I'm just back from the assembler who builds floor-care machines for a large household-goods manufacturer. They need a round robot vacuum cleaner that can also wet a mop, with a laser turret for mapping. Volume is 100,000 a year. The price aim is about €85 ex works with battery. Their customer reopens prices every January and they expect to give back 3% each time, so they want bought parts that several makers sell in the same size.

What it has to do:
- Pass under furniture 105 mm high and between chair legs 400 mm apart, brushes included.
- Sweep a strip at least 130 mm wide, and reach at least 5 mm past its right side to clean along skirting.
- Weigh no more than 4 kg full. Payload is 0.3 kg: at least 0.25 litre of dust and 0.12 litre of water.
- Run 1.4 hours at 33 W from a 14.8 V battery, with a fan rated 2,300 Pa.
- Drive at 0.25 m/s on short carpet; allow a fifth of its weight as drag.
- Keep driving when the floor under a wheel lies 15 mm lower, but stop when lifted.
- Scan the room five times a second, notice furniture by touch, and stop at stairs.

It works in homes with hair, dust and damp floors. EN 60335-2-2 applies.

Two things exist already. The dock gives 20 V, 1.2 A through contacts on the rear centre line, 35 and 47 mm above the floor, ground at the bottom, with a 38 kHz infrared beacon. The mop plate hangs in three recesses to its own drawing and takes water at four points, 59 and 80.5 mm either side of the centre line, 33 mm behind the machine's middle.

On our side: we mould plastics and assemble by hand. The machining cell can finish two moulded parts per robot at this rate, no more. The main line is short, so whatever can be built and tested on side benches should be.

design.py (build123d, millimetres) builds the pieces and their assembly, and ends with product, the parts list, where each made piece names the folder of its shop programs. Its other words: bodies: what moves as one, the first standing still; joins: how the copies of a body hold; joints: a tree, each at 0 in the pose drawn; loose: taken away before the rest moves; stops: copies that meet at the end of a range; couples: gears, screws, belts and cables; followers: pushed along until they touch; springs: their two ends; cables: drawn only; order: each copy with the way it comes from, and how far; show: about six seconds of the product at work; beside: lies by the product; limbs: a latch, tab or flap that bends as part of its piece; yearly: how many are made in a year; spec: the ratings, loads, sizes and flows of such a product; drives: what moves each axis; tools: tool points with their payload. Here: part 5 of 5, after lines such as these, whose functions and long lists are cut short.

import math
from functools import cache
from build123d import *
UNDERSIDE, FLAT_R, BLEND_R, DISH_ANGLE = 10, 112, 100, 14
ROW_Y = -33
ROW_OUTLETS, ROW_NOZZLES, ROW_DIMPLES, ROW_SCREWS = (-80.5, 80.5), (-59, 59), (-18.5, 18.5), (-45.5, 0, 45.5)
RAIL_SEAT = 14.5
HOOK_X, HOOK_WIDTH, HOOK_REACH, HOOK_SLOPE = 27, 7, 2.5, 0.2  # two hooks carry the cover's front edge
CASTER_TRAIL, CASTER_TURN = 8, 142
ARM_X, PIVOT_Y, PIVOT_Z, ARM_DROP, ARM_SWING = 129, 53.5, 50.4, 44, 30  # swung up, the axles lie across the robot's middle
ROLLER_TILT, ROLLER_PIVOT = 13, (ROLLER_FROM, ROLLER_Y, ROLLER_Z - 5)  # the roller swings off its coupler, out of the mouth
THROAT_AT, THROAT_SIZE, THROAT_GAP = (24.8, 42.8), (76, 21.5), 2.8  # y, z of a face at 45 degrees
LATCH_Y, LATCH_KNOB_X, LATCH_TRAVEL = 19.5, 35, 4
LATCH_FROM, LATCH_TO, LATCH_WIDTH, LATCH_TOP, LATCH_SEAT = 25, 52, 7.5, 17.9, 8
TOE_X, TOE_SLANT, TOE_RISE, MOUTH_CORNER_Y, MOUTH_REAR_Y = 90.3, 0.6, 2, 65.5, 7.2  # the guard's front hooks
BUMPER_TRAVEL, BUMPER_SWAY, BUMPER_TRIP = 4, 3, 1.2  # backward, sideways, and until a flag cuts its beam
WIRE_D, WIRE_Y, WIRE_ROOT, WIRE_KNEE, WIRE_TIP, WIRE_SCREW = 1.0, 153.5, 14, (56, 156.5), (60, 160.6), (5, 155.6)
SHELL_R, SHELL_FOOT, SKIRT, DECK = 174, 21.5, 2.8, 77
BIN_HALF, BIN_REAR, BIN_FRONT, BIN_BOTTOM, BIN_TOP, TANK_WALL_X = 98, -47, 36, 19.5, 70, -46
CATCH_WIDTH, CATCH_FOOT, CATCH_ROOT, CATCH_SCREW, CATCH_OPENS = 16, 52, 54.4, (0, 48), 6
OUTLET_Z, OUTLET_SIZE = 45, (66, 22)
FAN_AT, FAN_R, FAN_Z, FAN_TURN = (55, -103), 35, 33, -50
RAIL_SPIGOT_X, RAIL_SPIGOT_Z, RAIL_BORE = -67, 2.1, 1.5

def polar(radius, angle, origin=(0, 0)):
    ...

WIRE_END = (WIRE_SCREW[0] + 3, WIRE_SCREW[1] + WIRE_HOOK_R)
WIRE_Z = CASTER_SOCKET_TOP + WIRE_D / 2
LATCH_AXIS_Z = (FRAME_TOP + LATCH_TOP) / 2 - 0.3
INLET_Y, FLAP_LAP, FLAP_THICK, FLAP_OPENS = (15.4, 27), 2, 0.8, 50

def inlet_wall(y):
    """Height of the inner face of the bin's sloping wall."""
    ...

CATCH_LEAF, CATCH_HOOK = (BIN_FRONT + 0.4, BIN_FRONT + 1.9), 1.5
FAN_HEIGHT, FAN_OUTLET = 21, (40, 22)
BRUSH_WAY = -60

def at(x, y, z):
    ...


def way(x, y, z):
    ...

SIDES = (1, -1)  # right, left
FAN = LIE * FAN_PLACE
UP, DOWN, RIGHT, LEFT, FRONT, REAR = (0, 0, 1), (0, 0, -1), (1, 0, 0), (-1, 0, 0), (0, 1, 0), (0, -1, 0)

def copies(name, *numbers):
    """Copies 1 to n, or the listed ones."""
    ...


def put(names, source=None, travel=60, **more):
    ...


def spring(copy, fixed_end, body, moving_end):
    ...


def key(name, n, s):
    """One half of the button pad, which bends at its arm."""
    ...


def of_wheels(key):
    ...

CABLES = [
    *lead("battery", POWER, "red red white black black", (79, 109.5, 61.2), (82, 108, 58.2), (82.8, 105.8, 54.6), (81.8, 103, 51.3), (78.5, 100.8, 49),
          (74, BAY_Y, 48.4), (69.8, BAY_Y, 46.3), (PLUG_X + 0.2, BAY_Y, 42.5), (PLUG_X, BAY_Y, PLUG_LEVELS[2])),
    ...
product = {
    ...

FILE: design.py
    "springs": [
        *of_wheels("springs"),
        *[spring(copy, (s * LATCH_SEAT, LATCH_Y, LATCH_AXIS_Z), f"{name} latch", (s * LATCH_FROM, LATCH_Y, LATCH_AXIS_Z))
          for copy, name, s in zip(copies("Latch spring", 2), ("right", "left"), SIDES)],
        *[spring(copy, (s * WIRE_END[0], WIRE_END[1], WIRE_Z), "bumper", (s * WIRE_TIP[0], WIRE_TIP[1], WIRE_Z))
          for copy, s in zip(copies("Bumper spring", 2), SIDES)],
    ],
    "followers": of_wheels("followers"),
    "limbs": [key("start key", 1, 1), key("home key", 2, -1),
              {"name": "bin catch", "of": "Bin catch-1", "box": [[-CATCH_WIDTH, BIN_FRONT - 3, CATCH_ROOT + 1], [CATCH_WIDTH, BIN_FRONT + 7, DECK + 1]],
               "at": at(0, sum(CATCH_LEAF) / 2, CATCH_ROOT), "axis": way(*LEFT), "range": [0, CATCH_OPENS]},
              {"name": "inlet flap", "of": "Inlet flap-1", "box": [[-THROAT_SIZE[0], 0, BIN_BOTTOM], [THROAT_SIZE[0], INLET_Y[1], BIN_TOP]],
               "at": at(0, INLET_Y[1], inlet_wall(INLET_Y[1]) + FLAP_THICK / 2), "axis": way(*LEFT), "range": [0, FLAP_OPENS]}],
    "tools": [{"on": "Bin-1", "at": at(0, 0, OUTLET_Z), "payload_kg": 0.3}],  # dust and water
    "drives": [
        *of_wheels("drives"),
        {"joint": "roller", "by": ["Roller motor-1", "Roller motor shaft-1"], "rated": 0.045, "peak": 0.12, "speed": 7500},
        {"joint": "side brush", "by": ["Side motor-1", "Side motor shaft-1"], "rated": 0.033, "peak": 0.15, "speed": 1100},
        {"joint": "fan", "by": ["Fan housing-1", "Fan impeller-1"], "rated": 0.01, "peak": 0.02, "speed": 90000},
        {"joint": "turret", "by": ["Turret motor-1", "Turret motor shaft-1"], "rated": 0.003, "peak": 0.013, "speed": 2000},
    ],
    # Rails: BATTERY 14.8 V, 6 A through the fuse (socket "battery") and the main switch. The start key or the dock's voltage closes that switch, and the
    #   controller holds it or lets it go: switched off, the robot draws some 30 microamperes. DOCK 20 V, 1.2 A from the charging strips (socket "dock"):
    #   a charger chip fills the pack at 1.1 A to 16.8 V by its own shunt and the pack's thermistor, and trickles a flat one, without the controller.
    #   5 V, 3 A from BATTERY or DOCK, and 3.3 V, 2 A from 5 V, both by step-down converters. The controller stops all drives when a wheel drops or a key is
    #   pressed, and the watchdog resets it if it hangs, which lets the main switch go. It gives the 12 V motors no more than 12 V in the mean.
    # Wheel motors, 1.1 A at stall: an H-bridge each on BATTERY that chops at 0.85 A, the 0.6 N m of the peak; the encoders' two channels on timer inputs
    #   (sockets "right wheel", "left wheel").
    # Roller motor, 4.3 A at stall, and side motor, 0.6 A: low-side switches on BATTERY, each with a shunt that the controller reads (it cuts them at 1.2 A and
    #   0.3 A) and a resettable fuse (sockets "roller", "side motor").
    # Fan, 1.4 A: BATTERY, its own driver, speed input and output (socket "fan"). Pump, 0.3 A: low-side switch on 5 V (socket "pump").
    # Laser unit, 0.7 A: 5 V through a switch of its own, the turret motor's low-side switch, data and index (socket "laser"). Its board drives the sending coil
    #   at 120 kHz and feeds the index sensor; two short cores join the turning coil to the range finder's rectifier.
    # Cliff sensors: emitters pulsed from 3.3 V; wall sensor and drop switches: 3.3 V, inputs of the controller (sockets
    #   "right sensors", "front right", "front left"). Speaker: amplifier on 5 V (socket "speaker"). Mop sensor and homing sensor: 3.3 V (sockets "mop", "homing").
    # The three two-core leads that end side by side each fit their own socket only: dock JST EH 2.5, speaker Molex PicoBlade 1.25, pump JST PH 2.0.
    # Keys, bump sensors and the front dock receiver stand on the board.
    # The last two cables are the silicone water tubes, from the tank's socket to the pump and on to the rail
    "cables": CABLES,
    "order": [
        put("Chassis-1"), put([*copies("Cliff lens", 4), "Rear window-1", "Side bush-1", "Dowel-1", "Dowel-2", "Tank socket-1", "Water rail-1", "Duct gasket-1"], UP),
        put(copies("Cliff sensor", 4), UP), put(["Battery socket-1", "Battery pad-1"], DOWN),
        put("Homing sensor-1", UP), put(copies("Homing sensor screw", 2), UP),
        put(copies("Rail screw", 3), DOWN, 30), put("Mop sensor-1", UP), put(copies("Mop sensor screw", 2), UP), put("Speaker-1", UP),
        {"group": "caster", "steps": [put("Caster fork-1"), put("Caster stem-1", DOWN), put("Caster roller-1", DOWN),
                                      put("Caster pin-1", (*polar(1, CASTER_TURN + 90), 0))]},
        put("@caster", DOWN), put("Caster clip-1", path=[[8 * v for v in way(*polar(-1, CASTER_TURN), 0)], [40 * v for v in way(*UP)]]),
        {"group": "end cap", "steps": [put("Roller end cap-1"), put(["End bearing inner-1", "End bearing outer-1"], RIGHT, 20)]},
        {"group": "roller", "steps": [put("Roller core-1"), put("Roller blades-1", in_place="poured"), put("End spacer-1", RIGHT, 20),
                                      put("@end cap", RIGHT, 20), put("End screw-1", RIGHT, 20)]},
        {"group": "roller drive", "steps": [put("Roller gear case-1"), put(["Drive bearing inner-1", "Drive bearing outer-1"], LEFT, 20),
                                            put("Roller gear-1", LEFT, 20), put("Roller coupler-1", RIGHT, 20), put("Coupler screw-1", RIGHT, 20),
                                            put(["Roller motor-1", "Roller motor shaft-1"], RIGHT, 20), put(copies("Roller motor screw", 2), LEFT, 20),
                                            put("Roller pinion-1", LEFT, 20),
                                            put("Idler pin-1", LEFT, 20), put("Roller idler-1", LEFT, 20), put("Roller gear cover-1", LEFT, 20),
                                            put(copies("Roller cover screw", 2), LEFT, 20)]},
        {"group": "tunnel", "steps": [put("Tunnel-1"), put("Throat seal-1", (0, -1, 1), 20), put("@roller drive", LEFT),
                                      put(copies("Roller case screw", 2), LEFT, 30)]},
        put("@tunnel", UP, 70), put(copies("Tunnel screw", 3), DOWN, 30),
        *of_wheels("order"), put("Wall sensor-1", UP, 30),

        *[put(gear, UP) for gear in ("Side drive-1", "Second gear-3", "First gear-5")],
        {"group": "side motor", "steps": [put("Side gear cover-1"), put(["Side motor-1", "Side motor shaft-1"], UP, 30),
                                          put(copies("Side motor screw", 2), DOWN, 30), put("Motor pinion-3", DOWN, 30)]},
        put("@side motor", UP), put(copies("Side cover screw", 2), UP),
        put("Pump-1", UP), put(copies("Pump screw", 2), UP),
        {"group": "duct", "steps": [put("Duct-1"), put("Duct seal-1", FRONT, 20), put("Fan seal-1", UP)]}, put("@duct", UP), put(copies("Duct screw", 3), UP),
        {"group": "rear wall", "steps": [put("Rear wall-1"), put([*copies("Charging strip", 2), "Homing pane-1"], REAR, 20)]}, put("@rear wall", UP),
        put(copies("Rear wall screw", 4), UP),
        {"group": "fan", "steps": [put(["Fan housing-1", "Fan impeller-1"]), put("Exhaust sleeve-1", (*polar(1, FAN_TURN), 0), 20)]}, put("@fan", UP),
        put(copies("Fan screw", 2), UP),
        put(copies("Bumper spring", 2), UP), put(copies("Spring screw", 2), UP),
        {"group": "board", "steps": [put("Main board-1"), put([*copies("Bump sensor", 2), "Dock receiver-1"], UP, 20),
                                     *[put([f"Key switch-{k}", f"Key plunger-{k}"], UP, 20) for k in (1, 2)]]},
        put("@board", UP, 30), put("Board cover-1", UP, 30), put(copies("Board screw", 4), UP, 30),
        {"group": "turret head", "steps": [put("Turret rotor-1"), put("Range finder-1", UP, 20), put(copies("Finder screw", 2), DOWN, 20),
                                           put("Receiving coil-1", DOWN, 20), put("Turret hood-1", UP, 30),
                                           put(["Turret bearing inner-1", "Turret bearing outer-1"], DOWN, 20)]},
        {"group": "laser board", "steps": [put("Laser board-1"), put("Index sensor-1", UP, 20)]},
        {"group": "laser unit", "steps": [put("Turret base-1"), put("Sending coil-1", UP, 20), put("@laser board", DOWN, 30),
                                          put(copies("Laser board screw", 2), DOWN, 20),
                                          put(["Turret motor-1", "Turret motor shaft-1"], DOWN, 20),
                                          put(copies("Turret motor screw", 2), UP, 20), put("Turret pulley-1", UP, 20), put("@turret head", UP, 30),
                                          put("Turret belt-1", in_place="wound")]},
        {"group": "lid", "steps": [put("Lid-1"), put("Lid magnet-2", DOWN, 20),
                                   *[put(pin, path=[[16 * v for v in way(s, 0, 0)], [20 * v for v in way(*DOWN)]])
                                     for pin, s in zip(copies("Dowel", 3, 4), SIDES)]]},
        {"group": "filter", "steps": [put("Filter-1"), put("Filter seal-1", REAR, 20)]},
        {"group": "bin", "steps": [put("Bin-1"), put(["Tank valve-1", "Inlet flap-1"], UP), put("@filter", UP), put("Bin top-1", UP, 30),
                                   put(["Dust seal-1", "Tank plug-1"], UP, 20), put("Dust lid-1", UP, 20)]},
        {"group": "top", "steps": [put("Top shell-1"), put("Lid magnet-1", UP, 20), put(["Button pad-1", "Bin catch-1"], DOWN),
                                   put([*copies("Button screw", 2), "Catch screw-1"], DOWN)]},
        put("@bin", UP, 70), put("@top", UP, 80), put(copies("Shell screw", 7), DOWN, 70),
        put("@laser unit", UP), put(copies("Turret screw", 3), UP), put("@lid", UP, 40),
        {"group": "trim", "steps": [put("Rear trim-1"), put("Turret cover-1", UP, 30), put(copies("Turret cover screw", 4), DOWN, 20)]},
        put("@trim", UP, 40), put(copies("Trim screw", 4), UP, 20), put(copies("Screw cap", 4), UP, 20),
        {"group": "bumper", "steps": [put("Bumper-1"), put("Front pane-1", FRONT, 20), put("Side pane-1", RIGHT, 20)]},
        put("@bumper", FRONT, 190), put("Bumper strip-1", DOWN), put(copies("Strip screw", 6), DOWN),
        put("Battery plug-1", DOWN), put("Battery-1", DOWN),
        put("Battery cover-1", path=[[(HOOK_REACH + 0.1) * v for v in way(0, -1, -HOOK_SLOPE)], [40 * v for v in way(*DOWN)]]),
        put(copies("Battery cover screw", 3), DOWN),
        put("@roller", turn={"at": at(*ROLLER_PIVOT), "axis": way(*FRONT), "angle": ROLLER_TILT},
            path=[[10 * v for v in way(1, 0, -math.tan(math.radians(ROLLER_TILT)))], [60 * v for v in way(*DOWN)]]),
        {"group": "guard", "steps": [put("Guard-1"), put("Guard lip-1", (0, 1, 1), 20), put(copies("Latch", 2), UP, 20), put(copies("Latch spring", 2), UP, 20),
                                     put("Latch cover-1", UP, 20), put(copies("Latch screw", 3), UP, 20)]},
        put("@guard", path=[[2.3 * v for v in way(0, -TOE_SLANT, -1)], [50 * v for v in way(*DOWN)]],
            aside={f"Latch-{k}": [LATCH_TRAVEL * v for v in way(-s, 0, 0)] for k, s in zip((1, 2), SIDES)}),
        {"group": "side brush", "steps": [put("Side brush-1"), put(copies("Bristle tuft", 3), in_place="poured")]},  # moulded in
        {"put": ["@side brush"], "from": [*polar(1, BRUSH_WAY), 0], "travel": 150},
    ],
    "beside": ["Side brush-1", *copies("Bristle tuft", 3)],
    "show": [
        {"move": {"right arm": ARM_SWING, "left arm": ARM_SWING, "caster": -52, "inlet flap": FLAP_OPENS}, "seconds": 1},
        {"move": {"right wheel": 540, "left wheel": 540, "roller": 1080, "side brush": 720, "fan": 3600, "turret": 720, "caster roller": 720}, "seconds": 2.5,
         "steady": True},
        {"move": {"bumper": BUMPER_TRAVEL}, "seconds": 0.4},
        {"move": {"bumper": 0, "right wheel": 900, "left wheel": 180, "roller": 1800, "side brush": 1260, "fan": 6120, "turret": 1260, "caster": 38,
                  "caster roller": 1260}, "seconds": 1.6, "steady": True},
        {"move": {"right arm": 0, "left arm": 0, "inlet flap": 0, "right latch": LATCH_TRAVEL, "left latch": LATCH_TRAVEL}, "seconds": 0.8},
    ],
    "spec": {
        "grams": 3300, "volts": 14.8, "watts": 33, "run_hours": 1.4,
        "loads": [{"joint": "lid", "newtons": 13}],  # a harder push on the open lid tips the robot
        "flows": [{"of": "air", "bar": 0.023, "in": at(0, 27, 34), "out": list((FAN * Pos(FAN_OUTLET[1] / 2 + 1 - FAN_R, -32, FAN_HEIGHT / 2)).position),
                   "open": {"inlet flap": FLAP_OPENS}, "bore": 10},
                  {"of": "water", "bar": 0.2, "in": at(RAIL_SPIGOT_X, ROW_Y - 12, RAIL_SEAT + RAIL_SPIGOT_Z), "out": at(ROW_OUTLETS[1], ROW_Y, UNDERSIDE + 1.5),
                   "bore": 1}],
    },
}
